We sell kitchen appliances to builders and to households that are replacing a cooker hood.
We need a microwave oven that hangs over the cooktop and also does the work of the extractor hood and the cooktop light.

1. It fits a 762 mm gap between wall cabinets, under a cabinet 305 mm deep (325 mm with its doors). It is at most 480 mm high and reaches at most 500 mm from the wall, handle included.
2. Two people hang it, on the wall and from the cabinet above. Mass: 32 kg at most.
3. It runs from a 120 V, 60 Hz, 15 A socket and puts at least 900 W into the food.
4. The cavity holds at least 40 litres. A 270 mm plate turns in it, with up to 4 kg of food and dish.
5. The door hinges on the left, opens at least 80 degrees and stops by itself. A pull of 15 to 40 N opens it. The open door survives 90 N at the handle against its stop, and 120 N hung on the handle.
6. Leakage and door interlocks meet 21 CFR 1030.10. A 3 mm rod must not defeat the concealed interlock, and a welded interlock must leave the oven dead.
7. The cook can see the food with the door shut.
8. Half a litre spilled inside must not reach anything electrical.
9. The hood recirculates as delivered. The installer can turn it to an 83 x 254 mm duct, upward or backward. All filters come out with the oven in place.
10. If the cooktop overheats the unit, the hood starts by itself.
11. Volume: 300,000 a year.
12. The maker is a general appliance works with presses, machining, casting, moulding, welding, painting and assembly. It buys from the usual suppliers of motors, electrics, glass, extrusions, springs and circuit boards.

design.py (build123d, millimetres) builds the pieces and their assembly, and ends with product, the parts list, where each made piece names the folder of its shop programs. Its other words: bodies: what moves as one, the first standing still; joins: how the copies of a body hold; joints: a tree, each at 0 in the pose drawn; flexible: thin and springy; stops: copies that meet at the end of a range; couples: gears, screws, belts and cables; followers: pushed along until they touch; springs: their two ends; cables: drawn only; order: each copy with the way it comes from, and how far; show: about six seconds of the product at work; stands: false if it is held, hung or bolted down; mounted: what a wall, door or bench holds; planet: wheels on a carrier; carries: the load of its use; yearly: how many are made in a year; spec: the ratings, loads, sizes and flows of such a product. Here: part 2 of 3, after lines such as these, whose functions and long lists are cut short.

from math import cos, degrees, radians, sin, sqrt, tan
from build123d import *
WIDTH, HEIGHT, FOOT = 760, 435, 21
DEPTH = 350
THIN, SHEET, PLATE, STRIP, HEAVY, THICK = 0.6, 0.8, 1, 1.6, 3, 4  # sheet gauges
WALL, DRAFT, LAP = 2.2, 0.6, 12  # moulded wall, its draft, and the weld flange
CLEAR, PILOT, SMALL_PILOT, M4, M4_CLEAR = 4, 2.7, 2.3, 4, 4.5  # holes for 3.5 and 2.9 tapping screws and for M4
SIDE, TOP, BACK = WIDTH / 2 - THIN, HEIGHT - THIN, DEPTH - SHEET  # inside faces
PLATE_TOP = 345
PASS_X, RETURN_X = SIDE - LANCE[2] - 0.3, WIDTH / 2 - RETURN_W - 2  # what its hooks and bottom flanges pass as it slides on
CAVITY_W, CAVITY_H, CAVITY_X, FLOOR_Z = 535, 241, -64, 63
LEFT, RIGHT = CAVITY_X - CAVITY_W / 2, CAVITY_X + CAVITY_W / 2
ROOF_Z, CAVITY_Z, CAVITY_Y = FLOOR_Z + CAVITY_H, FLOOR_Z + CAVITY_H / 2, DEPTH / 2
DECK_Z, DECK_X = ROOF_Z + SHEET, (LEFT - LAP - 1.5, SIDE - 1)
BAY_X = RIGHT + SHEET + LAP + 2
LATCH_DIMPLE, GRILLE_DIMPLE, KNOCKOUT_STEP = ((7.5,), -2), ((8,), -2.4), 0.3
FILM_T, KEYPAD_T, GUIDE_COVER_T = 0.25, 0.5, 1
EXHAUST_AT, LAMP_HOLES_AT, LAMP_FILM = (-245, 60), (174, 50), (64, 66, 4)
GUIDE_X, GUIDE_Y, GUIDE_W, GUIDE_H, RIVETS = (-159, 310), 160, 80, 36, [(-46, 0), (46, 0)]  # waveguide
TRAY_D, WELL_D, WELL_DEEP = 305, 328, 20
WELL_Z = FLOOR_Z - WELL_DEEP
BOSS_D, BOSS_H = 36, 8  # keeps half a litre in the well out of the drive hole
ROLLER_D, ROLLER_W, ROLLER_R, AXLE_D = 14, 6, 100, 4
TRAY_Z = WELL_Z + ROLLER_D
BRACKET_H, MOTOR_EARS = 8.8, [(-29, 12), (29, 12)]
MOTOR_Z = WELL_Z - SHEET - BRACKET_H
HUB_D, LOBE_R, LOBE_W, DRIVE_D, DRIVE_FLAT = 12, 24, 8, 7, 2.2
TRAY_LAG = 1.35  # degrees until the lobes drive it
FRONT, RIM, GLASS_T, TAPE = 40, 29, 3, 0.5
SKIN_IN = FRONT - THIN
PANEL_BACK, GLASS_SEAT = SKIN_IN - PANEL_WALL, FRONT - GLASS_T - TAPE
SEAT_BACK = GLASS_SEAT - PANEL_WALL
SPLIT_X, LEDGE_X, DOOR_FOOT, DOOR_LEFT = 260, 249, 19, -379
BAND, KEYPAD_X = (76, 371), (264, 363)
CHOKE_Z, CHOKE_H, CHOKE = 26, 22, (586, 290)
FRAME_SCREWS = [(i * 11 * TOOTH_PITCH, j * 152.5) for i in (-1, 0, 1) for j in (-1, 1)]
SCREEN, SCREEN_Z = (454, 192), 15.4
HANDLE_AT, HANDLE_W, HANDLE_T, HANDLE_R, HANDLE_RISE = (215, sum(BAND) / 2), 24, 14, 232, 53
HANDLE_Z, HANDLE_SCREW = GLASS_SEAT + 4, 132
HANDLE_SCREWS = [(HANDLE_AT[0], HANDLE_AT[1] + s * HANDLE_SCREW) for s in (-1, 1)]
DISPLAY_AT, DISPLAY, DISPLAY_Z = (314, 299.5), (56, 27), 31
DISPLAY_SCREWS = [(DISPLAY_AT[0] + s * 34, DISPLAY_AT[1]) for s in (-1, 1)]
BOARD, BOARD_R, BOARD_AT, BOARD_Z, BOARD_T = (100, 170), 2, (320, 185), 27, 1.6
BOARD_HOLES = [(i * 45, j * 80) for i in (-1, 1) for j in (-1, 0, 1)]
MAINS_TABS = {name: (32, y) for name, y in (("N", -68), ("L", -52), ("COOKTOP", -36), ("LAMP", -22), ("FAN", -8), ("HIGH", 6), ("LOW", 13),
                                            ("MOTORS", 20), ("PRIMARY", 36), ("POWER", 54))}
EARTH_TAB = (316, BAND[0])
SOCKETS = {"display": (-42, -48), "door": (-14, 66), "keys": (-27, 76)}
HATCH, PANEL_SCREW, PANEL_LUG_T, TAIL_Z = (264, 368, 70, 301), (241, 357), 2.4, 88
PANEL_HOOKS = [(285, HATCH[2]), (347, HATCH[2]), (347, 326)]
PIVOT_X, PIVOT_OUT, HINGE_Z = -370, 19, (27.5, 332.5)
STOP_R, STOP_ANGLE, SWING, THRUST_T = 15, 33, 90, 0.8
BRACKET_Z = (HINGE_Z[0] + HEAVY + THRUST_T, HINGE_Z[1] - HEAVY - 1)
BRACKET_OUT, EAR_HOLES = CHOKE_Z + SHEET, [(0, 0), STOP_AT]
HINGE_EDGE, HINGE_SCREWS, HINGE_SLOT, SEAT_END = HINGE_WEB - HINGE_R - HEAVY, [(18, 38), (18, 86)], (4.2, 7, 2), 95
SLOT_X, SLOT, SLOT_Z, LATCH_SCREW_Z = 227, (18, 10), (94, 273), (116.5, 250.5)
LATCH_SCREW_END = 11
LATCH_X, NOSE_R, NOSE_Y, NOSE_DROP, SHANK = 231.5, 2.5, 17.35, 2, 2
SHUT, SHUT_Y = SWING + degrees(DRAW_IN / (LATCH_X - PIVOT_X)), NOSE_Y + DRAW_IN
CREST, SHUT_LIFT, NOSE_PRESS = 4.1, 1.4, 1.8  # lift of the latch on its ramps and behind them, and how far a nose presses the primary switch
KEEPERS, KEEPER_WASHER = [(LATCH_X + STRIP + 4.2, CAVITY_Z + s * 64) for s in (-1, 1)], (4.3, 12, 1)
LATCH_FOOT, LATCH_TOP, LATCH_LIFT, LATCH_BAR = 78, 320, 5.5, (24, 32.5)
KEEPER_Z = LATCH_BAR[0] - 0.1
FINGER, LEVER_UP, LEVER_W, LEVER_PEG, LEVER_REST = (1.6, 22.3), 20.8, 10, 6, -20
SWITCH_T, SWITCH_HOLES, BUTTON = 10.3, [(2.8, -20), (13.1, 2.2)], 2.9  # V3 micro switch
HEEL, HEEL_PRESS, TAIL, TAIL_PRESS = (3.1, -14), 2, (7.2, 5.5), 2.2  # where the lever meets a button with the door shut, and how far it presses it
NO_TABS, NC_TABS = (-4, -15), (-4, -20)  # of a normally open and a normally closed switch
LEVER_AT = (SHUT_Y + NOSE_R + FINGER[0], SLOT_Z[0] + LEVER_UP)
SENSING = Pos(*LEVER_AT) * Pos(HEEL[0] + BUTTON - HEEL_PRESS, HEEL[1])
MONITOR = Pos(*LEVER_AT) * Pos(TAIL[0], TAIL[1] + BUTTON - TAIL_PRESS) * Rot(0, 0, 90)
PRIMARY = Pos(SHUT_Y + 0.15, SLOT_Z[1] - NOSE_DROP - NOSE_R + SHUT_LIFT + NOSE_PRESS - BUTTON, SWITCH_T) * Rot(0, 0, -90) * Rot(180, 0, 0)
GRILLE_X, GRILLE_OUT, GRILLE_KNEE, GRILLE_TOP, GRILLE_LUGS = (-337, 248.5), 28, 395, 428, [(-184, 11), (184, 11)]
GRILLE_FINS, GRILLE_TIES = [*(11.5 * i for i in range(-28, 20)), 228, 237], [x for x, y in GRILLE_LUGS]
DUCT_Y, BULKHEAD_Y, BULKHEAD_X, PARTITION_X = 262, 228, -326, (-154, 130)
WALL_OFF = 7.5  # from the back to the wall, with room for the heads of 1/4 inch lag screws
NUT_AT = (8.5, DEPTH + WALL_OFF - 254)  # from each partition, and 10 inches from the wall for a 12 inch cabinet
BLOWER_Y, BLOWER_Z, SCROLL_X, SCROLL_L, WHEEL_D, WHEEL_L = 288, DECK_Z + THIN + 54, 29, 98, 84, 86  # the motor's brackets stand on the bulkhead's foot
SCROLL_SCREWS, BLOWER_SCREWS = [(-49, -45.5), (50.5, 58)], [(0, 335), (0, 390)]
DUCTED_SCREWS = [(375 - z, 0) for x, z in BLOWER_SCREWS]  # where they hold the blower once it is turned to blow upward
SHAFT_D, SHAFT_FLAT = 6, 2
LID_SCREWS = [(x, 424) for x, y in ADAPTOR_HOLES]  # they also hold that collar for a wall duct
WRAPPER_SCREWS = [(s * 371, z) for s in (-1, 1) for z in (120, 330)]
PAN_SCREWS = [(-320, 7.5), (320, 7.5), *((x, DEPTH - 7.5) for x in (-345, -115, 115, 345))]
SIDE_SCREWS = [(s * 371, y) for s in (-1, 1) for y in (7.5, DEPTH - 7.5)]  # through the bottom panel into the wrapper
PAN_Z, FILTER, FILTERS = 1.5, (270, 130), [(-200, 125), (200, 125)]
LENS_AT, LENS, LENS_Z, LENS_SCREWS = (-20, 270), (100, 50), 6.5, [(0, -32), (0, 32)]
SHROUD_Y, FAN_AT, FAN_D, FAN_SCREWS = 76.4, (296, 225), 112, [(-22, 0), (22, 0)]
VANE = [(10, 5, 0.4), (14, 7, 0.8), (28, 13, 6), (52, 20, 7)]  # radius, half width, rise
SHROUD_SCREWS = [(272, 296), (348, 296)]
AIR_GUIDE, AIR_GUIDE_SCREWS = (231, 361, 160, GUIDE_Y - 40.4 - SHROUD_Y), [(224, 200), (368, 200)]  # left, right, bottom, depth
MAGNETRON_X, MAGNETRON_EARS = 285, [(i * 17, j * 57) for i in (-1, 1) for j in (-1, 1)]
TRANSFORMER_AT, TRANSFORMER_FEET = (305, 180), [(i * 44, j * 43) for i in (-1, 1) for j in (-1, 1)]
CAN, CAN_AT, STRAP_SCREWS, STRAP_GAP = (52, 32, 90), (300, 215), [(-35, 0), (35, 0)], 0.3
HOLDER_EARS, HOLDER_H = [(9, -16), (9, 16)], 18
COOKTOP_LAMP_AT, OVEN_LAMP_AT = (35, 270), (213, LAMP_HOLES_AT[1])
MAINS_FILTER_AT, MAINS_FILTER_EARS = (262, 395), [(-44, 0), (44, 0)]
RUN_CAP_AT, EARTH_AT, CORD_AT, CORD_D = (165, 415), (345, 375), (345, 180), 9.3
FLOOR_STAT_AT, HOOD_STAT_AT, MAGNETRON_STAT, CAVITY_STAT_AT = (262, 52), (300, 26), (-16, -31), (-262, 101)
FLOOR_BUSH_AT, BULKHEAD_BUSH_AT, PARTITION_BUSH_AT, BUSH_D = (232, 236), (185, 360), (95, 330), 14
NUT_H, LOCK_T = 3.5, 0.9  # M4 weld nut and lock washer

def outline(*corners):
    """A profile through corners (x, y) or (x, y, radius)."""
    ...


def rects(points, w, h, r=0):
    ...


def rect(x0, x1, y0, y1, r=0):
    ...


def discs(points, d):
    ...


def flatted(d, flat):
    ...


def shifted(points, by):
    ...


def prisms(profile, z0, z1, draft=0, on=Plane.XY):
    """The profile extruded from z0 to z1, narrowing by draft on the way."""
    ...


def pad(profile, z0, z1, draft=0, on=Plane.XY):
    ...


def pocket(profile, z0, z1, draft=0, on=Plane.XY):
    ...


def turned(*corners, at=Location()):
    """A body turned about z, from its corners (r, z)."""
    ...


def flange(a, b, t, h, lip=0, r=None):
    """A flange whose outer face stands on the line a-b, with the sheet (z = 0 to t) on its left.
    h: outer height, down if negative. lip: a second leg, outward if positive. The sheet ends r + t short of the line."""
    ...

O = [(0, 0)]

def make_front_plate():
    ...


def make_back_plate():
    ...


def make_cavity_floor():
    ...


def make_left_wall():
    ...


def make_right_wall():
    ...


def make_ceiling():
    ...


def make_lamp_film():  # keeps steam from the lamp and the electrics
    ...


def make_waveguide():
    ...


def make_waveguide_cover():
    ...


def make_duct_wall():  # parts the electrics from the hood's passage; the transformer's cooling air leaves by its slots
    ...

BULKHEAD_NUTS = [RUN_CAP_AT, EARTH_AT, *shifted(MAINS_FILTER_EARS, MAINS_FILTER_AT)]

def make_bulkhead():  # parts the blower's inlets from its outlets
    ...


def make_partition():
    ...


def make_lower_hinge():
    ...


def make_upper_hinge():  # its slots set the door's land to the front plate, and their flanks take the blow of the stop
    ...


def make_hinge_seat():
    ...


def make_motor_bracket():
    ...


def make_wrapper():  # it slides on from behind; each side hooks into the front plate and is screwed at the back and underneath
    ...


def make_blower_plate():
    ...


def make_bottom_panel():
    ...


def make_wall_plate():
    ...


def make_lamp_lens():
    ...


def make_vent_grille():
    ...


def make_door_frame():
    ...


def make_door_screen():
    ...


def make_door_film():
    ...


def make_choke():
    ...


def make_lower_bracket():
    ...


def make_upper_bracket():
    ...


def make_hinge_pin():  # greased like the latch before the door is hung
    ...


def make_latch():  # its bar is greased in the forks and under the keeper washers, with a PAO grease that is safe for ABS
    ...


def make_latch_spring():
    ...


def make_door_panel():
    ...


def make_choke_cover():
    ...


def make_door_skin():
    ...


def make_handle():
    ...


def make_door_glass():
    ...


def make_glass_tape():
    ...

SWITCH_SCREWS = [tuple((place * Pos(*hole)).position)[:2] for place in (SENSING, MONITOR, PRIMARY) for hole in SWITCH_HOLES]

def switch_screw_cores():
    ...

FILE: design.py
def make_latch_board():
    stop = (Pos(*LEVER_AT) * Rot(0, 0, LEVER_REST) * Pos(-FINGER[0] - 1.5, -10)).position
    crest = SHUT_Y + NOSE_R * (1 - sqrt(2)) + SHUT_LIFT - CREST  # from here a slope of 45 degrees draws the door shut
    ramp = [(3.3, -1.4), (10, -1.4), (12.3, 0.6), (crest + 2.3, 0.6), (crest + 2.3, CREST - 2.3), (crest, CREST), (crest - 1, CREST), (3.3, -0.4)]  # from the nose's underside, at rest
    with BuildPart() as board:
        pad(outline((PLATE + 2.2, 76, 2), (54, 76, 4), (54, 138, 4), (26, 150, 8), (26, 238, 8), (45, 250, 4), (45, 280, 4), (PLATE + 2.2, 280, 2)), 0, -WALL, 1)
        pad(rect(7, 9, LATCH_SCREW_Z[0] + 3, LATCH_SCREW_Z[1] - 3), 0, 7, DRAFT)
        for z in SLOT_Z:
            pad(outline(*shifted(ramp, (0, z - NOSE_DROP - NOSE_R))), 0, 9, DRAFT)
        pad(discs([stop], 3), 0, 6, DRAFT)
        pad(discs([LEVER_AT], LEVER_PEG + 0.3), 0, LEVER_W + 0.6, DRAFT)
        pad(discs(SWITCH_SCREWS, 6.2), -1, -8.8, DRAFT)
        add(switch_screw_cores(), mode=Mode.SUBTRACT)
        pocket(discs([LEVER_AT], SMALL_PILOT), LEVER_W + 0.6, LEVER_W - 9.2, DRAFT)
        pad(discs([(z, 0) for z in LATCH_SCREW_Z], 7.4), PLATE + 2, LATCH_SCREW_END + 1.5, on=Plane.YZ)
        pocket(discs([(z, 0) for z in LATCH_SCREW_Z], PILOT), PLATE + 2, LATCH_SCREW_END, on=Plane.YZ)
    return board.part

def make_switch_lever():  # its tail opens the monitor switch 1.5 mm of door travel before its heel closes the door-sensing switch
    (w, length), (x, y), top = FINGER, HEEL, TAIL[1]
    back = [(w, -3), (w, y + 3.5), (x, y + 2), (x, y - 2), (w, y - 3.5)]
    with BuildPart() as lever:
        pad(discs(O, 10.6), LEVER_W, 0, DRAFT)
        pad(outline(*[(u - 2 * w, v) for u, v in back], (-w, -length, 1.2), (w, -length, 1.2), *back[::-1]), LEVER_W, 0, DRAFT)
        pad(outline((2, top, 0.5), (15, top, 0.5), (15, top - 2.6, 0.5), (2, top - 3.6)), LEVER_W, 0, DRAFT)
        pocket(discs(O, LEVER_PEG + 0.55), 0, LEVER_W, DRAFT)
    return lever.part


# ---- Control panel

HOUSING_EDGES = (SPLIT_X, SIDE, FOOT + THIN, TOP)
HOOK_Z = -PLATE - 0.3


def hook_windows():
    return prisms(rects(shifted(PANEL_HOOKS, (0, -2.4)), 14, 6.6), SKIN_IN, HOOK_Z, DRAFT)


def lug_window():
    """The room in front of the lug, which the panel's screw reaches once the grille is off."""
    return prisms(rect(LEDGE_X - 20, LEDGE_X, PANEL_SCREW[1] - 12, PANEL_SCREW[1] + 12), 0, PLATE + PANEL_LUG_T - LAP, DRAFT)


def ledge(inset, x1):
    """The ledge behind the door's edge, or the room that lies inset from its faces."""
    low, high, out = 28 + inset, GRILLE_TOP - inset, GRILLE_OUT - inset
    steps = outline((0, 0), (out, 0), (out, 57), (out - 6, 67), (out - 6, GRILLE_KNEE - 9), (out, GRILLE_KNEE), (out, HEIGHT), (0, HEIGHT))
    return prisms(rect(LEDGE_X + inset, x1, low, high), 0, RIM, DRAFT)[0] & prisms(steps, 1 - LEDGE_X, -x1 - 1, on=Plane.ZY)[0]


def make_control_housing():
    x0, x1, y0, y1 = HOUSING_EDGES
    board, seat = shifted(BOARD_HOLES, BOARD_AT), FRONT - 2 * KEYPAD_T
    with BuildPart() as housing:
        pad(rect(x0 - 0.4, x1 + 0.4, y0, y1, 1.5), 0, SKIN_IN, DRAFT)
        add(ledge(0, x0 + 1.5))
        add(ledge(WALL, x0), mode=Mode.SUBTRACT)
        pocket(rect(x0 + 2.6, x1 - 2, y0 + 2.4, y1 - 2.4, 1.5), 0, PANEL_BACK, DRAFT)
        pocket(rect(*KEYPAD_X, *BAND, 8), seat, SKIN_IN)
        pocket(rects([DISPLAY_AT], *DISPLAY, 1) + rects([(DISPLAY_AT[0], TAIL_Z)], 20, 3, 1), PANEL_BACK, seat)
        pocket(rects([EARTH_TAB], 6.4, 3, 0.5), SKIN_IN, PANEL_BACK)
        pad(discs(board, 6.4), PANEL_BACK, BOARD_Z, DRAFT)
        pad(discs(DISPLAY_SCREWS, 6.2), PANEL_BACK, DISPLAY_Z, DRAFT)
        pocket(discs(board, SMALL_PILOT), BOARD_Z, PANEL_BACK + 0.4)
        pocket(discs(DISPLAY_SCREWS, SMALL_PILOT), DISPLAY_Z, PANEL_BACK + 1.3)
        pad(rect(LEDGE_X - 0.4, LEDGE_X + WALL, PANEL_SCREW[1] - 8, PANEL_SCREW[1] + 8), 0, PLATE - LAP, DRAFT)  # arm and lug behind the grille
        pad(rects(shifted([PANEL_SCREW], (1, 0)), 16, 15) - discs([PANEL_SCREW], CLEAR), PLATE + PANEL_LUG_T - LAP, PLATE - LAP)
        pad(rects(shifted(PANEL_HOOKS, (0, 1.6)), 12, 4), PANEL_BACK, HOOK_Z - 2.4, DRAFT)  # hooks over the front plate
        pad(rects(shifted(PANEL_HOOKS, (0, -1.5)), 11, 7), HOOK_Z, HOOK_Z - 2.4, DRAFT)
        add(hook_windows() + lug_window(), mode=Mode.SUBTRACT)
    return housing.part


def make_control_skin():
    t, (x0, x1, y0, y1) = THIN, HOUSING_EDGES
    right, low, high = x1 + t, y0 - t, y1 + t
    with BuildPart() as skin:
        pad(rect(x0, right - 2 * t, low + 2 * t, high - 2 * t) - rect(x0 - 20, KEYPAD_X[1], BAND[0] - 2 * t, BAND[1], 8), 0, t)
        add(flange((EARTH_TAB[0] + 2.4, EARTH_TAB[1]), (EARTH_TAB[0] - 2.4, EARTH_TAB[1]), t, -14))  # takes a 4.8 push-on terminal
        add([flange((x0, low), (right - 2, low), t, -6), flange((right - 2, high), (x0, high), t, -6), flange((right, low + 12), (right, high - 12), t, -6)])
    return skin.part


def keypad_face():
    (x0, x1), (y0, y1) = KEYPAD_X, BAND
    return rect(x0 + 0.3, x1 - 0.3, y0 + 0.3, y1 - 0.3, 8)


def make_keypad_overlay():  # one unbroken smoked film over the black membrane and the display
    with BuildPart() as film:
        pad(keypad_face(), 0, KEYPAD_T)
    return film.part


def make_key_membrane():
    with BuildPart() as membrane:
        pad(keypad_face() - rects([DISPLAY_AT], *DISPLAY, 1.5), 0, KEYPAD_T)
    return membrane.part


def make_control_board():
    with BuildPart() as board:
        pad(rects(O, *BOARD, BOARD_R) - discs(BOARD_HOLES, 3.2), 0, BOARD_T)
    return board.part


def digits():
    """The lit segments of the clock."""
    bars = dict(a=(0, 5), b=(2.8, 2.5), c=(2.8, -2.5), d=(0, -5), e=(-2.8, -2.5), f=(-2.8, 2.5), g=(0, 0))
    lit = [rects([(x + bars[k][0], bars[k][1] - 4)], *((4, 1) if k in "adg" else (1, 3.8))) for x, on in ((-15, "bc"), (-5.5, "abged"), (5.5, "abged"), (14, "abcdef")) for k in on]
    return rects([(0, -6), (0, -2)], 1.2, 1.2) + lit


def make_display():
    with BuildPart() as display:
        pad(rects(O, 76, 32, 2) - discs(shifted(DISPLAY_SCREWS, [-v for v in DISPLAY_AT]), 3.2), -1.6, 0)
        pad(rects(O, DISPLAY[0] - 0.8, DISPLAY[1] - 0.8, 1.5), 0, 8.4)
        pocket(rect(-19, 19, -11, 3), -1.6, 7)
        pocket(digits(), 7, 8.4)
    return display.part


def make_digits():
    with BuildPart() as lit:
        pad(rect(-19, 19, -11, 3), -1.6, 7)
        pad(digits(), 7, 8.4)
    return lit.part


# ---- Turntable, fans and small brackets

def lobes(play):
    return discs(O, HUB_D + 2 * play) + [Rot(0, 0, a) * rect(0, LOBE_R + play, -LOBE_W / 2 - play, LOBE_W / 2 + play, 3) for a in (0, 120, 240)]


def make_coupler():
    with BuildPart() as coupler:
        pad(lobes(0), -2.8, 0, DRAFT)
        pad(discs(O, HUB_D), -2.8, -16.6, DRAFT)
        pocket(flatted(DRIVE_D + 0.4, DRIVE_FLAT + 0.2), -16.6, -2.6, DRAFT)
    return coupler.part


def ring_recess():
    """Under the ring's hub, which caps the floor's boss."""
    return prisms(discs(O, BOSS_D - 3), -1.3, BOSS_H - ROLLER_D / 2 + 0.6)


def make_roller_ring():
    r, end = AXLE_D / 2, ROLLER_R + ROLLER_W / 2 + 0.3
    rim = ROLLER_R - ROLLER_W / 2 - 0.3
    with BuildPart() as ring:
        pad(discs(O, 2 * rim - 2) - discs(O, 2 * rim - 16) + discs(O, BOSS_D + 2) + [Rot(0, 0, a) * rect(0, rim, -4, 4) for a in (0, 120, 240)], -1.3, 1.3)
        pad(discs(O, BOSS_D + 2), 1.3, 3.2)
        add(ring_recess(), mode=Mode.SUBTRACT)
        pocket(discs(O, HUB_D + 0.4), -1.3, 3.2)
        with PolarLocations(0, 3):
            add(turned((0, rim - 3), (r, rim - 3), (r, end + 1.4), (r - 0.4, end + 2.5), (0, end + 2.5), at=Rot(0, 90, 0)))
            add(turned((0, end), (r + 0.5, end), (r - 0.4, end + 2.5), (0, end + 2.5), at=Rot(0, 90, 0)) & Solid.make_box(2 * end, 9, 2.6, Plane((0, -4.5, -1.3))))  # barbs
        for angle in (0, 120, 240):  # slits, so that the barbs spring together
            pocket(Rot(0, 0, angle) * rect(end - 5, end + 5, -0.55, 0.55, 0.5), -3, 3)
    return ring.part


def make_roller():
    r, bore, w = ROLLER_D / 2, AXLE_D / 2 + 0.15, ROLLER_W / 2
    return turned((bore, -w), (r - 0.1, -w, 1), (r, 0), (r - 0.1, w, 1), (bore, w))

def make_tray():
    r = TRAY_D / 2
    with BuildPart() as tray:
        add(turned((0, -3.4), (29, -3.4), (31, 0), (r - 12, 0, 8), (r, 6, 2), (r, 10, 1.5), (r - 6, 10, 3), (r - 14, 5, 8), (0, 5)))
        pocket(lobes(0.5), -3.4, 1.2)
    return tray.part

def make_fan_shroud():
    x0, x1, r, bosses = RIGHT + 4, PASS_X, FAN_D / 2 + 3, shifted(FAN_SCREWS, FAN_AT) + AIR_GUIDE_SCREWS
    with BuildPart() as shroud:
        pad(outline((BAY_X, FLOOR_Z + 0.2), (x1 - 24, FLOOR_Z + 0.2), (x1 - 24, FLOOR_Z + 26, 4), (x1, FLOOR_Z + 26), (x1, ROOF_Z - 0.3), (BAY_X, ROOF_Z - 0.3), (BAY_X, ROOF_Z - 3),
                    (x0, ROOF_Z - 3), (x0, FLOOR_Z + 3), (BAY_X, FLOOR_Z + 3)), 0, WALL, 1)  # wires pass its cut corner
        pad(discs([FAN_AT], 2 * r + 4.4), 0, -20, DRAFT)
        pocket(discs([FAN_AT], 2 * r + 0.4), -20, 0, DRAFT)
        pocket(discs([FAN_AT], 2 * r) - rects([FAN_AT], 3 * r, 18) - rects([FAN_AT], 8, 3 * r), 0, WALL)
        pad(rects([FAN_AT], 2 * r + 2, 1.8) + rects([FAN_AT], 1.8, 2 * r + 2) + discs([FAN_AT], 14), 0, -4.5, DRAFT)  # ribs under the motor
        pad(rects(shifted(FAN_SCREWS, FAN_AT), WALL, 2 * r), 0, 12, DRAFT)  # ribs that seat the motor's stack and keep it from tilting
        pad(discs(bosses, 7.6), WALL, 12, DRAFT)
        pocket(discs(bosses, PILOT) + discs(SHROUD_SCREWS, CLEAR), 0, 12)
        pocket(discs([FAN_AT], 10), 0, -4.5, DRAFT)
        pocket(discs([FAN_AT], 10), 0, WALL)
    return shroud.part


def air_guide_room(inset):
    """The air guide's body, or the room that lies inset from its faces. The ceiling closes its top."""
    x0, x1, low, deep = AIR_GUIDE
    return prisms(rect(x0 + inset, x1 - inset, low + inset, ROOF_Z + (40 if inset else -0.2)), 0, inset - deep, DRAFT)


def air_guide_notch():
    """Lets the left wall pass the ceiling's flange."""
    return prisms(rect(AIR_GUIDE[0] - 5, AIR_GUIDE[0] + 5, ROOF_Z - 17, ROOF_Z + 5), 0, -1.2)


def make_air_guide():  # leads the fan's air into the magnetron's fins
    x0, x1, low, deep = AIR_GUIDE
    with BuildPart() as guide:
        add(air_guide_room(0))
        pad(rects(AIR_GUIDE_SCREWS, 16, 14, 1) - discs(AIR_GUIDE_SCREWS, CLEAR), 0, -WALL)
        add(air_guide_room(WALL) + air_guide_notch(), mode=Mode.SUBTRACT)
        pocket(rect(MAGNETRON_X - 45, MAGNETRON_X + 45, ROOF_Z - 60, ROOF_Z + 9, 3), -deep, WALL - deep)
        pocket(rects([(TRANSFORMER_AT[0], low + 8)], 40, 5, 1), -deep, WALL - deep)  # fresh air for the transformer
        pocket(rect(x0 - 5, MAGNETRON_X, ROOF_Z - 7.4, ROOF_Z + 9), -deep, 0, DRAFT)  # passes under the magnetron's screws
    return guide.part


def fan_vane(widen, under, over):
    """One vane, between two offsets from its twisted middle surface."""
    corners = ((-widen, under), (widen, under), (widen, over), (-widen, over))
    return Solid.make_loft([Wire.make_polygon([(r, s * w, h - s * rise) for s, h in corners]) for r, w, rise in VANE], ruled=True)


def make_fan_blade():
    with BuildPart() as fan:
        pad(discs(O, 26), -1, 1)
        with PolarLocations(0, 5):
            add(fan_vane(1, -1, 1))
        for way in (-1, 1):
            pad(discs(O, 10), way, way * 4, DRAFT)
            pocket(flatted(SHAFT_D - 0.02, SHAFT_FLAT - 0.01), way * 4, 0, DRAFT)
    return fan.part


def volute(wall, mouth, length):
    """The spiral casing, or the room a wall inside it, from its open side on."""
    sections = [Pos(0, 0, z) * outline((mouth, 65 - i), (59 - i, 65 - i, 60 - i), (59 - i, i - 54, 56 - i), (i - 48, i - 54, 48 - i), (i - 48, 16 + i, 2 + i), (mouth, 16 + i))
                for z, i in ((0, wall), (length, wall + abs(length) * tan(radians(DRAFT))))]
    return Solid.make_loft([section.wire() for section in sections], ruled=True)


def make_scroll(way):
    with BuildPart() as scroll:
        add(volute(0, -62, way * SCROLL_L))
        pad(outline((-56, -53), (-25.5, -53), (-25.5, -40), (-47, -20), (-56, -30, 3)) + outline((58, 64), (20, 64), (50, 31.5), (58, 31.5)), 0, way * 3)
        pad(rect(-57, -25, -54, -51.2) + rect(-27.8, -25, -54, -44), 0, way * SCROLL_L, 0.5)  # these two shut the bulkhead's windows once the blower is turned to a duct
        pad(rect(56.2, 59, 31, 64) + rect(50, 59, 31, 33.8), 0, way * SCROLL_L, 0.5)
        add(volute(2, -64, way * (SCROLL_L - 2)), mode=Mode.SUBTRACT)
        pocket(rect(-70, -57.7, 0, 70), way * SCROLL_L, 0, DRAFT)  # outlet
        pocket(discs(O, WHEEL_D - 12), way * (SCROLL_L - 3), way * SCROLL_L)
        pocket(discs(SCROLL_SCREWS, M4_CLEAR), 0, way * 3)
    return scroll.part


def make_left_scroll():
    return make_scroll(-1)


def make_right_scroll():
    return make_scroll(1)


def make_blower_wheel():  # forward-leaning blades on both sides of a middle disc
    r = WHEEL_D / 2
    with BuildSketch() as blades, PolarLocations(r - 4.6, 24):
        RectangleRounded(9.5, 2, 0.8, rotation=35)
    with BuildPart() as wheel:
        pad(discs(O, WHEEL_D + 1) - [Rot(0, 0, a) * discs([(20, 0)], 18) for a in range(0, 360, 72)], -1.1, 1.1)
        for way in (-1, 1):
            pad(blades.sketch, way, way * WHEEL_L / 2, DRAFT)
            pad(discs(O, 11), way, way * 8, DRAFT)
        for way in (-1, 1):
            pocket(flatted(SHAFT_D + 0.08, SHAFT_FLAT + 0.04), way * 8, 0, DRAFT)
    return wheel.part


def make_capacitor_strap():
    t, x, leg = SHEET, CAN[0] / 2 + SHEET + 0.05, CAN[1] + SHEET - STRAP_GAP
    with BuildPart() as strap:
        pad(rect(2 * t - x, x - 2 * t, -12, 12), 0, t)
        add([flange((x, -8), (x, 8), t, -leg, lip=14), flange((-x, 8), (-x, -8), t, -leg, lip=14)])
        pocket(discs(STRAP_SCREWS, M4_CLEAR), -leg, -t)
    return strap.part



def tabs(points, z0, z1):
    pad(rects(points, 4.8, 0.8), z0, z1)


def make_screw(d, length):
    tapping = d != M4
    head, high = (1.9 * d, 0.83 * d) if tapping else (2 * d, 0.78 * d)
    point, tip = (0.8 * d, 0.1 * d) if tapping else (0.12 * d, 0.39 * d)
    with BuildPart() as screw:
        add(turned((0, high), (0.34 * head, high), (head / 2, 0.52 * high), (head / 2, 0), (d / 2, 0), (d / 2, point - length), (tip, -length), (0, -length)))
        pocket(rects(O, d, 0.2 * d) + rects(O, 0.2 * d, d), high / 2, high)
    return screw.part


def make_ring(bore, d, h):
    return turned((bore / 2, 0), (d / 2, 0), (d / 2, h), (bore / 2, h))


def make_handle_spacer():  # its flange lies between handle and glass
    seat, top = FRONT - GLASS_SEAT, HANDLE_Z - GLASS_SEAT
    return turned((2.15, 0), (4.5, 0), (4.5, seat), (10, seat), (10, top), (2.15, top))


def make_bush(bore, grip):
    r = BUSH_D / 2
    return turned((bore / 2, 2), (r + 2, 2), (r + 2, 0), (r - 0.05, 0), (r - 0.05, -grip), (r + 0.5, -grip), (r - 1, -grip - 4), (bore / 2, -grip - 4))


def make_push_rivet():
    return turned((0, 1.5), (4, 1, 0.4), (4, 0), (1.95, 0), (1.95, -1.8), (2.4, -1.8), (1.2, -6), (0, -6))


def make_switch(terminals):
    with BuildPart() as switch:
        pad(rect(0, 15.9, -22.8, 5, 2.5) - discs(SWITCH_HOLES, 3.1), 0, SWITCH_T)
        pocket(rect(0, 4.5, -1.5, 1.5), 3, SWITCH_T - 3)
        pad(rects([(19, y) for y in terminals], 9, 0.5), 2.8, 7.6)
    return switch.part


def make_button():
    with BuildPart() as button:
        pad(outline((-BUTTON, -1.4, 1.3), (2, -1.4), (2, 1.4), (-BUTTON, 1.4, 1.3)), 3.1, SWITCH_T - 3.1)
    return button.part


def make_turntable_motor():
    with BuildPart() as motor:
        pad(discs([(0, 12)], 49) + rect(-9, 9, 30, 42), -15, 0)
        pad(rects([(0, 12)], 67, 10, 4) - discs(MOTOR_EARS, CLEAR), -SHEET, 0)
        pocket(discs(O, DRIVE_D + 0.1), -8, 0)
        pad(rects([(-4, 45), (4, 45)], 4.8, 8), -8, -7.2)
    return motor.part


def make_shaft(d, flat, start, end, flats):
    with BuildPart() as shaft:
        pad(discs(O, d), start, end)
        for z0, z1 in flats:
            pocket(rect(flat, d, -d, d), z0, z1)
    return shaft.part


def make_fan_motor():
    with BuildPart() as motor:
        pad(rect(-30, 30, -44, 18, 4) - discs(FAN_SCREWS, CLEAR), 0, 14)
        pad(rect(-16, 16, -50, -22, 3), -7, 21)
        pad(discs(O, 20), -7, 21)
        pocket(discs(O, SHAFT_D + 0.1), -7, 18)
        tabs([(x, y) for x in (-8, 8) for y in (-44, -30)], 21, 28)
    return motor.part


def make_blower_motor():  # air passes its open end brackets to the inner halves of the wheels
    front, rear = -58.6, BACK - BLOWER_Y
    inlet = discs(O, WHEEL_D - 12) - discs(O, 40) - rects(O, 80, 6) - rects(O, 6, 80)
    with BuildPart() as motor:
        for way in (-1, 1):
            pad(outline((front + 1, -54), (rear - 2.4, -54, 55), (rear - 2.4, 64), (front + 1, 64)) - discs(SCROLL_SCREWS, M4) - inlet, way * (SCROLL_X - 4), way * SCROLL_X)
        pad(discs(O, 86), -13, 13)
        pad(discs(O, 40), -SCROLL_X, SCROLL_X)
        pad(rect(rear - 4, rear, -40, 40) + rect(front, front + 4, -40, 40) + rect(-24, 48, 61, 65), -SCROLL_X, SCROLL_X)  # one of these pads lies on the back plate
        for way in (-1, 1):
            pocket(discs([(z - BLOWER_Z, 0) for x, z in BLOWER_SCREWS], M4), way * 50, way * 70, on=Plane.YZ)
        pocket(discs(DUCTED_SCREWS, M4), -65, -61, on=Plane.XZ)
        pocket(discs(O, SHAFT_D + 0.1), -SCROLL_X, SCROLL_X)
        pad(rect(26, 44, -44, -30), -6, 6)  # connector
    return motor.part


def make_nut():
    with BuildPart() as nut:
        with BuildSketch():
            RegularPolygon(3.5, 6, major_radius=False)
            Circle(M4 / 2, mode=Mode.SUBTRACT)
        extrude(amount=3.2)
    return nut.part


def make_magnetron():
    with BuildPart() as magnetron:
        pad(rect(-47, 47, -40, 40), -62, 0)
        pocket(rects([(0, -31 + 8 * i) for i in range(-3, 4)], 90, 7.2), -41, 41, on=Plane.XZ)  # air passes between the fins
        pad(discs(O, 46), -62, 0)
        pad(rect(-23, 23, -63, 63, 4) - discs(MAGNETRON_EARS, M4), -4, 0)
        add(turned((0, 0), (8, 0), (8, 28, 3), (0, 28)))
        pad(rect(-36, 36, -36, 36, 6), -104, -62)
        pad(rect(36, 48, -12, 12, 3), -94, -76)
        pad(rects([(52, -6), (52, 6)], 9, 0.8), -88, -82)
        pad(rect(42, 47, -40, 40), -62, 0)
        pocket(discs([MAGNETRON_STAT], M4), 38, 48, on=Plane.YZ)
    return magnetron.part


def make_transformer():
    with BuildPart() as transformer:
        pad(rects(O, 105, 100, 3) - discs(TRANSFORMER_FEET, M4), 0, 4)
        pad(rects(O, 105, 66), 4, 90)
        pad(rects(O, 68, 104, 14), 20, 43)
        pad(rects(O, 68, 104, 14), 49, 72)
        pad(rects([(-10, -55), (10, -55)], 6.3, 8), 31, 31.8)
        pad(rects([(-14, 55), (0, 55), (14, 55)], 6.3, 8), 60, 60.8)
    return transformer.part


def make_capacitor():
    with BuildPart() as capacitor:
        pad(rects([(0, CAN[1] / 2)], *CAN[:2], 12), -CAN[2] / 2, CAN[2] / 2)
        pad(discs([(-12, 16), (12, 16)], 16), CAN[2] / 2, CAN[2] / 2 + 6)
        tabs([(-12, 16), (12, 16)], CAN[2] / 2 + 6, CAN[2] / 2 + 14)
    return capacitor.part


def make_lugged(x0, x1, w, h, terminals):
    """A potted part on a screw lug, with push-on tabs on top."""
    with BuildPart() as unit:
        pad(rect(-4.5, x0 + 2, -4.5, 4.5, 2) - discs(O, M4_CLEAR), 0, SHEET)
        pad(rect(x0, x1, -w / 2, w / 2, min(w, x1 - x0) / 2 - 1), 0, h)
        tabs(terminals, h, h + 7)
    return unit.part


def make_mains_filter():
    with BuildPart() as unit:
        pad(rects(O, 98, 50, 3) - discs(MAINS_FILTER_EARS, M4_CLEAR), 0, 2)
        pad(rects(O, 74, 30, 3), 2, 24)
        tabs([(i * 30, j * 20) for i in (-1, 1) for j in (-1, 1)], 2, 12)
    return unit.part


def make_lamp_holder():
    with BuildPart() as holder:
        pad(rect(3, 15, -21, 21, 2) - discs(HOLDER_EARS, PILOT), 0, 2)
        pad(rect(3, 15, -6, 6), 2, HOLDER_H)
        pad(discs([(0, HOLDER_H)], 23), 0, 22, on=Plane.YZ)
        pocket(discs([(0, HOLDER_H)], 16.6), 0, 15, on=Plane.YZ)  # E17
        pad(discs([(0, HOLDER_H)], 18), 22, 34, on=Plane.YZ)  # a cap covers the terminals
    return holder.part


def make_bulb():
    return turned((0, -15), (8.3, -15), (8.3, 2), (12, 10, 6), (12, 44, 11), (0, 44))


def make_grease_filter():
    (w, l), clips = FILTER, [(i * FILTER[0] / 4, j * (FILTER[1] / 2 - 0.6)) for i in (-1, 1) for j in (-1, 1)]
    with BuildPart() as mesh:
        pad(rects(O, w + 12, l + 12, 6), -PAN_Z, 0)
        pad(rects(O, w - 0.6, l - 0.6, 4), 0, 6)
        pad(rects(clips, 20, 2.4), THIN, 4, 15)
    return mesh.part


def make_charcoal_filter():
    with BuildPart() as charcoal:
        pad(rect(GRILLE_TIES[0] + 6, GRILLE_TIES[1] - 6, 1.55, 12.9), PLATE_TOP, TOP - 0.2)
        pocket(rects(GRILLE_LUGS, 16, 30), TOP - 4, TOP)
    return charcoal.part


def make_plug():  # NEMA 5-15
    with BuildPart() as plug:
        pad(rect(-13, 13, 0, 34, 5), 0, 22)
        pad(rects([(-6.35, 41), (6.35, 41)], 1.5, 18), 12, 18.3)
        pad(discs([(0, 4)], 4.8), -33, -55, on=Plane.XZ)
    return plug.part


def make_dish():
    with BuildPart() as dish:
        add(turned((0, 0), (96, 0, 18), (112, 64), (116, 66), (116, 72), (108, 72), (93, 4, 15), (0, 4)))
        pad(rects(O, 286, 76, 22) - discs(O, 226), 66, 72)
    return dish.part


def make_dish_lid():
    with BuildPart() as lid:
        add(turned((104, 0), (114, 0), (114, 5, 2), (106, 7), (96, 19, 20), (10, 31, 6), (9, 40, 3), (19, 48, 2), (17, 54, 2), (0, 54), (0, 27), (93, 15, 16)))
        with PolarLocations(0, 24):
            add(Pos(60, 0, 23.4) * Rot(0, 98, 0) * Solid.make_cone(1.5, 3, 60, Plane.XY.offset(-30)))  # ribs
    return lid.part


# ---- Where the pieces stand

FACE = Plane.XZ.location  # x across, y up, z toward the user
FLANK = Plane.YZ.location  # x back, y up, z to the right
FLIP = Rot(180, 0, 0)
DOOR = Pos(PIVOT_X, -PIVOT_OUT) * Rot(0, 0, -SWING) * Pos(-PIVOT_X, PIVOT_OUT)
LEAF = DOOR * FACE
WINDOW_AT = LEAF * Pos(CAVITY_X, CAVITY_Z)
LATCH_BOARD = Pos(SLOT_X, 0) * FLANK
TABLE = Pos(CAVITY_X, CAVITY_Y)
TABLE_MOTOR = TABLE * Pos(0, 0, MOTOR_Z)
RING = TABLE * Pos(0, 0, WELL_Z + ROLLER_D / 2)
ROLLERS = [RING * Rot(0, 0, a) * Pos(ROLLER_R, 0) * Rot(0, 90, 0) for a in (0, 120, 240)]
BULKHEAD, DUCT, REAR = (Pos(0, y) * FACE for y in (BULKHEAD_Y, DUCT_Y, DEPTH))
SHROUD = Pos(0, SHROUD_Y) * FACE
FAN_MOTOR = SHROUD * Pos(*FAN_AT, 12)
BLOWER = Pos(0, BLOWER_Y, BLOWER_Z) * FLANK
MAGNETRON = Pos(MAGNETRON_X, GUIDE_Y, ROOF_Z)
TRANSFORMER = Pos(*TRANSFORMER_AT, FLOOR_Z)
CAPACITOR = Pos(CAN_AT[0], DUCT_Y - CAN[1], CAN_AT[1])
DIODE = DUCT * Pos(*shifted(STRAP_SCREWS, CAN_AT)[1], SHEET + STRAP_GAP) * Rot(0, 0, 90)
MAINS_FILTER = BULKHEAD * Pos(*MAINS_FILTER_AT)
RUN_CAP = BULKHEAD * Pos(*RUN_CAP_AT) * Rot(0, 0, -90)
CUT_OUTS = [MAGNETRON * Pos(47, *MAGNETRON_STAT) * FLANK, Pos(*FLOOR_STAT_AT, FLOOR_Z)]
CAVITY_STAT = Pos(*CAVITY_STAT_AT, DECK_Z)
HOOD_STAT = Pos(*HOOD_STAT_AT, FLOOR_Z)  # over the cooktop's fumes, and ahead of the cooling fan
HOLDERS = [Pos(*OVEN_LAMP_AT, DECK_Z), Pos(*COOKTOP_LAMP_AT, LENS_Z + THIN)]
BULBS = [holder * Pos(0, 0, HOLDER_H) * Rot(0, -90, 0) for holder in HOLDERS]
SWITCH_AT = [LATCH_BOARD * place for place in (SENSING, MONITOR, PRIMARY)]
BOARD_PLACE = FACE * Pos(*BOARD_AT, BOARD_Z) * FLIP
DISPLAY_PLACE = FACE * Pos(*DISPLAY_AT, DISPLAY_Z)
UPPER_HINGE = Pos(PIVOT_X, -PIVOT_OUT, HINGE_Z[1] - HEAVY)
PLUG = Pos(300, DEPTH + 40, 0)


def on(place, points, z, under=False):
    """Places for screws whose heads bear at z, on top or from underneath."""
    return [place * Pos(x, y, z) * (FLIP if under else Location()) for x, y in points]


WORLD = Location()
WELD_NUTS = on(BULKHEAD, BULKHEAD_NUTS, -THIN, True) + on(Pos(*LENS_AT), LENS_SCREWS, LENS_Z + THIN) + on(DUCT * Pos(*CAN_AT), STRAP_SCREWS[1:], -SHEET, True)
BUSHES = [Pos(*FLOOR_BUSH_AT, FLOOR_Z), BULKHEAD * Pos(*BULKHEAD_BUSH_AT), *(Pos(x + PLATE, *PARTITION_BUSH_AT) * FLANK for x in PARTITION_X)]

SCREWS = {  # name: diameter, length, places
    "Motor screw": (3.5, 8, on(TABLE_MOTOR, MOTOR_EARS, -SHEET, True)),
    "Strap screw": (3.5, 8, on(DUCT * Pos(*CAN_AT), STRAP_SCREWS[:1], SHEET + STRAP_GAP)),
    "Diode screw": (M4, 8, on(DIODE, O, SHEET)),
    "Magnetron screw": (M4, 8, on(MAGNETRON, MAGNETRON_EARS, SHEET)),
    "Transformer screw": (M4, 8, on(TRANSFORMER, TRANSFORMER_FEET, -SHEET, True)),
    "Cut-out screw": (M4, 8, on(CUT_OUTS[0], O, SHEET)),
    "Thermostat screw": (3.5, 8, on(CUT_OUTS[1], O, SHEET) + on(HOOD_STAT, O, SHEET)),
    "Handle screw": (M4, 14, on(LEAF, HANDLE_SCREWS, SEAT_BACK, True)),
    "Fan motor screw": (3.5, 25, on(FAN_MOTOR, FAN_SCREWS, 14)),
    "Shroud screw": (3.5, 9.5, on(SHROUD, SHROUD_SCREWS, WALL)),
    "Air guide screw": (3.5, 9.5, on(SHROUD, AIR_GUIDE_SCREWS, -WALL, True)),
    "Hinge screw": (M4, 8, on(UPPER_HINGE, HINGE_SCREWS, HEAVY)),
    "Keeper screw": (3.5, 9.5, on(LEAF, KEEPERS, KEEPER_Z - KEEPER_WASHER[2], True)),
    "Lever screw": (2.9, 9.5, on(LATCH_BOARD, [LEVER_AT], LEVER_W + 1.1)),
    "Switch screw": (2.9, 19, on(LATCH_BOARD, SWITCH_SCREWS, SWITCH_T)),
    "Latch board screw": (3.5, 8, on(FACE, [(SLOT_X, z) for z in LATCH_SCREW_Z], LATCH_DIMPLE[1])),
    "Bulkhead screw": (M4, 8, on(MAINS_FILTER, MAINS_FILTER_EARS, 2) + on(RUN_CAP, O, SHEET)),
    "Earth screw": (M4, 8, on(BULKHEAD, [EARTH_AT], SHEET)),
    "Oven lamp screw": (3.5, 8, on(HOLDERS[0], HOLDER_EARS, -SHEET, True)),
    "Scroll screw": (M4, 8, on(BLOWER, SCROLL_SCREWS, SCROLL_X + 3) + on(BLOWER, SCROLL_SCREWS, -SCROLL_X - 3, True)),
    "Blower screw": (M4, 8, on(REAR, BLOWER_SCREWS, 0, True)),
    "Frame screw": (3.5, 8, on(WINDOW_AT, FRAME_SCREWS, CHOKE_Z, True)),
    "Board screw": (2.9, 9.5, on(BOARD_PLACE, BOARD_HOLES, BOARD_T)),
    "Display screw": (2.9, 8, on(FACE, DISPLAY_SCREWS, DISPLAY_Z - 1.6, True)),
    "Panel screw": (3.5, 9.5, on(FACE, [PANEL_SCREW], PLATE + PANEL_LUG_T - LAP)),
    "Case screw": (3.5, 8, on(REAR, WRAPPER_SCREWS + LID_SCREWS, -THIN, True)),
    "Pan screw": (3.5, 6.5, on(WORLD, PAN_SCREWS + SIDE_SCREWS, FOOT - THIN, True)),
    "Cooktop lamp screw": (3.5, 8, on(HOLDERS[1], HOLDER_EARS, -THIN, True)),
    "Lens screw": (M4, 8, on(Pos(*LENS_AT), LENS_SCREWS, LENS_Z - 2, True)),
    "Grille screw": (3.5, 9.5, on(WORLD, GRILLE_LUGS, HEIGHT + GRILLE_DIMPLE[1])),
}
LOCKED = ("Magnetron screw", "Transformer screw", "Handle screw", "Scroll screw", "Blower screw", "Hinge screw", "Diode screw")
LOCKS = [(name, place) for name in LOCKED for place in SCREWS[name][2]] + [("Stud nut", CAVITY_STAT * Pos(0, 0, SHEET))]


def screws(name):
    d, length, places = SCREWS[name]
    screw = Pos(0, 0, LOCK_T * (name in LOCKED)) * make_screw(d, length)
    return [place * screw for place in places]


if __name__ == "__main__":
    partition, hinge_pin, switch, button, roller = make_partition(), make_hinge_pin(), make_switch(NO_TABS), make_button(), make_roller()
    wheel, holder, bulb, bush, grease_filter = make_blower_wheel(), make_lamp_holder(), make_bulb(), make_bush(11, PLATE), make_grease_filter()
    thermostat, pivot = make_lugged(6, 23, 17, 9, [(14.5, -5), (14.5, 5)]), DOOR * Pos(PIVOT_X, -PIVOT_OUT)
    assembly = Compound(children=[
        FACE * Pos(0, 0, -PLATE) * make_front_plate(),  # Front plate-1
        REAR * make_back_plate(),  # Back plate-1
        Pos(0, 0, FLOOR_Z - SHEET) * make_cavity_floor(),  # Cavity floor-1
        Pos(LEFT, (PLATE + BACK) / 2, CAVITY_Z) * Rot(0, 0, 180) * FLANK * make_left_wall(),  # Left wall-1
        Pos(RIGHT, (PLATE + BACK) / 2, CAVITY_Z) * FLANK * make_right_wall(),  # Right wall-1
        Pos(0, 0, ROOF_Z) * make_ceiling(),  # Ceiling-1
        Pos(*LAMP_HOLES_AT, DECK_Z) * make_lamp_film(),  # Lamp film-1
        Pos(sum(GUIDE_X) / 2, GUIDE_Y, DECK_Z) * make_waveguide(),  # Waveguide-1
        Pos(CAVITY_X, GUIDE_Y, ROOF_Z - GUIDE_COVER_T) * make_waveguide_cover(),  # Waveguide cover-1
        *[place * make_push_rivet() for place in on(Pos(CAVITY_X, GUIDE_Y), RIVETS, ROOF_Z - GUIDE_COVER_T, True)],  # Push rivet
        DUCT * Pos(0, 0, -SHEET) * make_duct_wall(),  # Duct wall-1
        BULKHEAD * Pos(0, 0, -THIN) * make_bulkhead(),  # Bulkhead-1
        *[Pos(x, 0) * FLANK * partition for x in PARTITION_X],  # Partition
        *[Pos(x + NUT_AT[0], NUT_AT[1], TOP - PLATE - 5) * make_ring(6, 12, 5) for x in PARTITION_X],  # Cabinet nut
        Pos(PIVOT_X, -PIVOT_OUT, HINGE_Z[0]) * make_lower_hinge(),  # Lower hinge-1
        UPPER_HINGE * make_upper_hinge(),  # Upper hinge-1
        UPPER_HINGE * Pos(0, 0, -HEAVY) * make_hinge_seat(),  # Hinge seat-1
        Pos(PIVOT_X, -PIVOT_OUT, HINGE_Z[0] + HEAVY) * make_ring(6.4, 11, THRUST_T),  # Hinge washer-1
        Pos(0, 0, TOP) * make_wrapper(),  # Wrapper-1
        Pos(0, 0, HEIGHT) * make_blower_plate(),  # Blower plate-1
        Pos(0, 0, FOOT - THIN) * make_bottom_panel(),  # Bottom panel-1
        REAR * Pos(0, 0, -WALL_OFF) * make_wall_plate(),  # Wall plate-1
        make_vent_grille(),  # Vent grille-1
        make_charcoal_filter(),  # Charcoal filter-1
        *[Pos(*at, PAN_Z) * grease_filter for at in FILTERS],  # Grease filter
        Pos(*LENS_AT, LENS_Z) * make_lamp_lens(),  # Lamp lens-1
        *[place * make_ring(M4, 9, NUT_H) for place in WELD_NUTS],  # Weld nut
        *[place * holder for place in HOLDERS],  # Lamp holder
        *[place * bulb for place in BULBS],  # Bulb
        LEAF * make_door_panel(),  # Door panel-1
        LEAF * Pos(0, 0, SKIN_IN) * make_door_skin(),  # Door skin-1
        LEAF * Pos(0, 0, FRONT - GLASS_T) * make_door_glass(),  # Door glass-1
        LEAF * Pos(0, 0, GLASS_SEAT) * make_glass_tape(),  # Glass tape-1
        LEAF * Pos(*HANDLE_AT, HANDLE_Z) * make_handle(),  # Handle-1
        WINDOW_AT * Pos(0, 0, CHOKE_Z + SHEET) * FLIP * make_door_frame(),  # Door frame-1
        WINDOW_AT * Pos(0, 0, SCREEN_Z) * make_door_screen(),  # Door screen-1
        WINDOW_AT * Pos(0, 0, SCREEN_Z - FILM_T) * make_door_film(),  # Door film-1
        WINDOW_AT * Pos(0, 0, CHOKE_Z - SHEET) * make_choke(),  # Choke-1
        LEAF * Pos(PIVOT_X, BRACKET_Z[0], BRACKET_OUT) * make_lower_bracket(),  # Lower bracket-1
        LEAF * Pos(PIVOT_X, BRACKET_Z[1], BRACKET_OUT) * make_upper_bracket(),  # Upper bracket-1
        *[place * hinge_pin for z, under in ((BRACKET_Z[0] + THICK, False), (BRACKET_Z[1] - THICK, True)) for place in on(pivot, EAR_HOLES, z, under)],  # Hinge pin
        LEAF * make_choke_cover(),  # Choke cover-1
        DOOR * Pos(LATCH_X, 0) * FLANK * make_latch(),  # Latch-1
        DOOR * Pos(LATCH_X + STRIP / 2, -sum(LATCH_BAR) / 2, LATCH_TOP) * make_latch_spring(),  # Latch spring-1
        *[place * make_ring(*KEEPER_WASHER) for place in on(LEAF, KEEPERS, KEEPER_Z, True)],  # Keeper washer
        LATCH_BOARD * make_latch_board(),  # Latch board-1
        LATCH_BOARD * Pos(*LEVER_AT, 0.3) * Rot(0, 0, LEVER_REST) * make_switch_lever(),  # Switch lever-1
        LATCH_BOARD * Pos(*LEVER_AT, LEVER_W + 0.6) * make_ring(3.2, 7, 0.5),  # Lever washer-1
        *[place * switch for place in SWITCH_AT[::2]],  # Door switch
        *[place * button for place in SWITCH_AT[::2]],  # Switch button
        SWITCH_AT[1] * make_switch(NC_TABS),  # Monitor switch-1
        SWITCH_AT[1] * make_button(),  # Monitor button-1
        FACE * make_control_housing(),  # Control housing-1
        FACE * Pos(0, 0, SKIN_IN) * make_control_skin(),  # Control skin-1
        FACE * Pos(0, 0, FRONT - 2 * KEYPAD_T) * make_key_membrane(),  # Key membrane-1
        FACE * Pos(0, 0, FRONT - KEYPAD_T) * make_keypad_overlay(),  # Keypad overlay-1
        DISPLAY_PLACE * make_display(),  # Display-1
        DISPLAY_PLACE * make_digits(),  # Display LEDs-1
        BOARD_PLACE * make_control_board(),  # Control board-1
        TABLE_MOTOR * make_motor_bracket(),  # Motor bracket-1
        TABLE_MOTOR * make_turntable_motor(),  # Turntable motor-1
        TABLE_MOTOR * make_shaft(DRIVE_D, DRIVE_FLAT, -7.9, TRAY_Z - 2.6 - MOTOR_Z, [(4, 22)]),  # Turntable shaft-1
        TABLE * Pos(0, 0, TRAY_Z) * make_coupler(),  # Coupler-1
        RING * make_roller_ring(),  # Roller ring-1
        *[place * roller for place in ROLLERS],  # Roller
        TABLE * Pos(0, 0, TRAY_Z) * Rot(0, 0, -TRAY_LAG) * make_tray(),  # Glass tray-1
        TABLE * Pos(0, 0, TRAY_Z + 5) * make_dish(),  # Dish-1
        TABLE * Pos(0, 0, TRAY_Z + 77) * make_dish_lid(),  # Dish lid-1
        SHROUD * make_fan_shroud(),  # Fan shroud-1
        SHROUD * make_air_guide(),  # Air guide-1
        FAN_MOTOR * make_fan_motor(),  # Fan motor-1
        FAN_MOTOR * make_shaft(SHAFT_D, SHAFT_FLAT, -33, 17.9, [(-33, -22)]),  # Fan shaft-1
        FAN_MOTOR * Pos(0, 0, -26) * make_fan_blade(),  # Fan blade-1
        BLOWER * make_blower_motor(),  # Blower motor-1
        BLOWER * make_shaft(SHAFT_D, SHAFT_FLAT, -88, 88, [(-88, -68), (68, 88)]),  # Blower shaft-1
        *[BLOWER * Pos(0, 0, z) * wheel for z in (-76, 76)],  # Blower wheel
        *[place * make_ring(SHAFT_D, 11, 0.3) for place in (*on(FAN_MOTOR, O, -30, True), *on(BLOWER, O, -84, True), *on(BLOWER, O, 84))],  # Shaft retainer
        BLOWER * Pos(0, 0, -SCROLL_X) * make_left_scroll(),  # Left scroll-1
        BLOWER * Pos(0, 0, SCROLL_X) * make_right_scroll(),  # Right scroll-1
        RUN_CAP * make_lugged(6, 26, 36, 24, [(16, -10), (16, 10)]),  # Blower capacitor-1
        MAGNETRON * make_magnetron(),  # Magnetron-1
        TRANSFORMER * make_transformer(),  # Transformer-1
        CAPACITOR * make_capacitor(),  # HV capacitor-1
        DUCT * Pos(*CAN_AT, CAN[1]) * make_capacitor_strap(),  # Capacitor strap-1
        DIODE * make_lugged(10, 34, 7, 7, [(30, 0)]),  # HV diode-1
        MAINS_FILTER * make_mains_filter(),  # Mains filter-1
        *[place * thermostat for place in CUT_OUTS],  # Thermal cut-out
        CAVITY_STAT * thermostat,  # Cavity cut-out-1
        CAVITY_STAT * make_shaft(M4, 0, 0, 8, []),  # Weld stud-1
        CAVITY_STAT * Pos(0, 0, SHEET + LOCK_T) * make_nut(),  # Stud nut-1
        HOOD_STAT * thermostat,  # Hood thermostat-1
        BULKHEAD * Pos(*EARTH_AT) * make_ring(4.3, 9, SHEET),  # Earth terminal-1
        *[place * bush for place in BUSHES],  # Wire bush
        Pos(*CORD_AT, HEIGHT) * make_bush(CORD_D - 0.4, THIN),  # Cord grip-1
        PLUG * make_plug(),  # Mains plug-1
        *[place * make_ring(4.1, 7.6, LOCK_T) for name, place in LOCKS],  # Lock washer
        *screws("Motor screw"),  # Motor screw
        *screws("Strap screw"),  # Strap screw
        *screws("Diode screw"),  # Diode screw
        *screws("Magnetron screw"),  # Magnetron screw
        *screws("Transformer screw"),  # Transformer screw
        *[place * make_handle_spacer() for place in on(LEAF, HANDLE_SCREWS, GLASS_SEAT)],  # Handle spacer
        *screws("Cut-out screw"),  # Cut-out screw
        *screws("Handle screw"),  # Handle screw
        *screws("Thermostat screw"),  # Thermostat screw
        *screws("Fan motor screw"),  # Fan motor screw
        *screws("Shroud screw"),  # Shroud screw
        *screws("Air guide screw"),  # Air guide screw
        *screws("Hinge screw"),  # Hinge screw
        *screws("Keeper screw"),  # Keeper screw
        *screws("Lever screw"),  # Lever screw
        *screws("Switch screw"),  # Switch screw
        *screws("Latch board screw"),  # Latch board screw
        *screws("Bulkhead screw"),  # Bulkhead screw
        *screws("Earth screw"),  # Earth screw
        *screws("Oven lamp screw"),  # Oven lamp screw
        *screws("Scroll screw"),  # Scroll screw

        *screws("Blower screw"),  # Blower screw
        *screws("Frame screw"),  # Frame screw
        *screws("Board screw"),  # Board screw
        *screws("Display screw"),  # Display screw
        *screws("Panel screw"),  # Panel screw
        *screws("Case screw"),  # Case screw
        *screws("Pan screw"),  # Pan screw
        *screws("Cooktop lamp screw"),  # Cooktop lamp screw
        *screws("Lens screw"),  # Lens screw
        *screws("Grille screw"),  # Grille screw
    ])


# ---- The product

def copies(name, count=None):
    return [f"{name}-{i + 1}" for i in range(count or len(SCREWS[name][2]))]


def one(*names):
    return [f"{name}-1" for name in names]


def made(material, finish, *names):
    return {name: {"folder": name.lower().replace(" ", "_"), "material": material, "finish": finish} for name in names}


def bought(what, finish, material, grams, **more):
    return {"bought": what, "finish": finish, "material": material, "grams": grams, **more}


def put(names, way=None, travel=40, **more):
    names = [names] if isinstance(names, str) else names
    return {"put": names, **({"from": way, "travel": travel} if way else {}), **more}


def group(name, way, travel, *steps, **more):
    return [{"group": name, "steps": list(steps)}, put("@" + name, way, travel, **more)]


def joined(how, base, *names):
    return [[name, base, how] for name in names]


def spot(place, *point):
    return list((place * Pos(*point)).position)


def tapped(points, z0, z1, place=WORLD):
    return [{"male": False, "d": M4, "pitch": 0.7, "from": spot(place, *p, z0), "to": spot(place, *p, z1)} for p in points]


def hinge(name, parent, body, place, axis, **more):
    return {"name": name, "type": "hinge", "on": parent, "moves": body, "at": list(place.position), "axis": axis, **more}


UP, DOWN, FORE, AFT, PORT, STARBOARD = [0, 0, 1], [0, 0, -1], [0, -1, 0], [0, 1, 0], [-1, 0, 0], [1, 0, 0]
NO_SWITCH, NC_SWITCH = (f"V3 micro switch 16 A 250 V, normally {rest}, pin plunger" for rest in ("open", "closed"))
TABLE_DRIVE, FAN_DRIVE = "synchronous gearmotor 21 V 3 W 5 rpm", "shaded-pole motor 120 V 20 W 2800 rpm with a separate 21 V winding"
BLOWER_DRIVE, CLOCK = "two-speed double-shaft blower motor 120 V 120 W with thermal protector", "4-digit blue LED display module 5 V"
SPRING_FOOT = DOOR * Pos(LATCH_X + STRIP / 2, -sum(LATCH_BAR) / 2, LATCH_TOP)
BUTTONS = {"door sensing": "Switch button-1", "monitor": "Monitor button-1", "primary": "Switch button-2"}
nuts = copies("Weld nut", len(WELD_NUTS))
locks = {name: [f"Lock washer-{i + 1}" for i, (screw, place) in enumerate(LOCKS) if screw == name] for name, _ in LOCKS}

# Harness: terminals, the ways between the compartments, and the wires
# Each wire is drawn to the tab or pin where its insulated push-on terminal or plug sits
tab = {name: spot(BOARD_PLACE, *at, BOARD_T) for name, at in {**MAINS_TABS, **SOCKETS}.items()}
line_in, neutral_in, line, neutral = (spot(MAINS_FILTER, i * 30, j * 20, 12) for j in (1, -1) for i in (-1, 1))
hot, low_stat, roof_stat, hood_stat = ([spot(place, 14.5, y, 16) for y in (-5, 5)] for place in (*CUT_OUTS, CAVITY_STAT, HOOD_STAT))
sensing, monitor, primary = ([spot(place, 23.5, y, 5.2) for y in terminals] for place, terminals in zip(SWITCH_AT, (NO_TABS, NC_TABS, NO_TABS)))
oven_lamp, cooktop_lamp = ([spot(place, 34, y, HOLDER_H) for y in (-1.2, 1.2)] for place in HOLDERS)
winding = [spot(TRANSFORMER, x, -59, 31.4) for x in (-10, 10)]
secondary = [spot(TRANSFORMER, x, 59, 60.4) for x in (-14, 0, 14)]
cathode = [spot(MAGNETRON, 56.5, y, -85) for y in (-6, 6)]
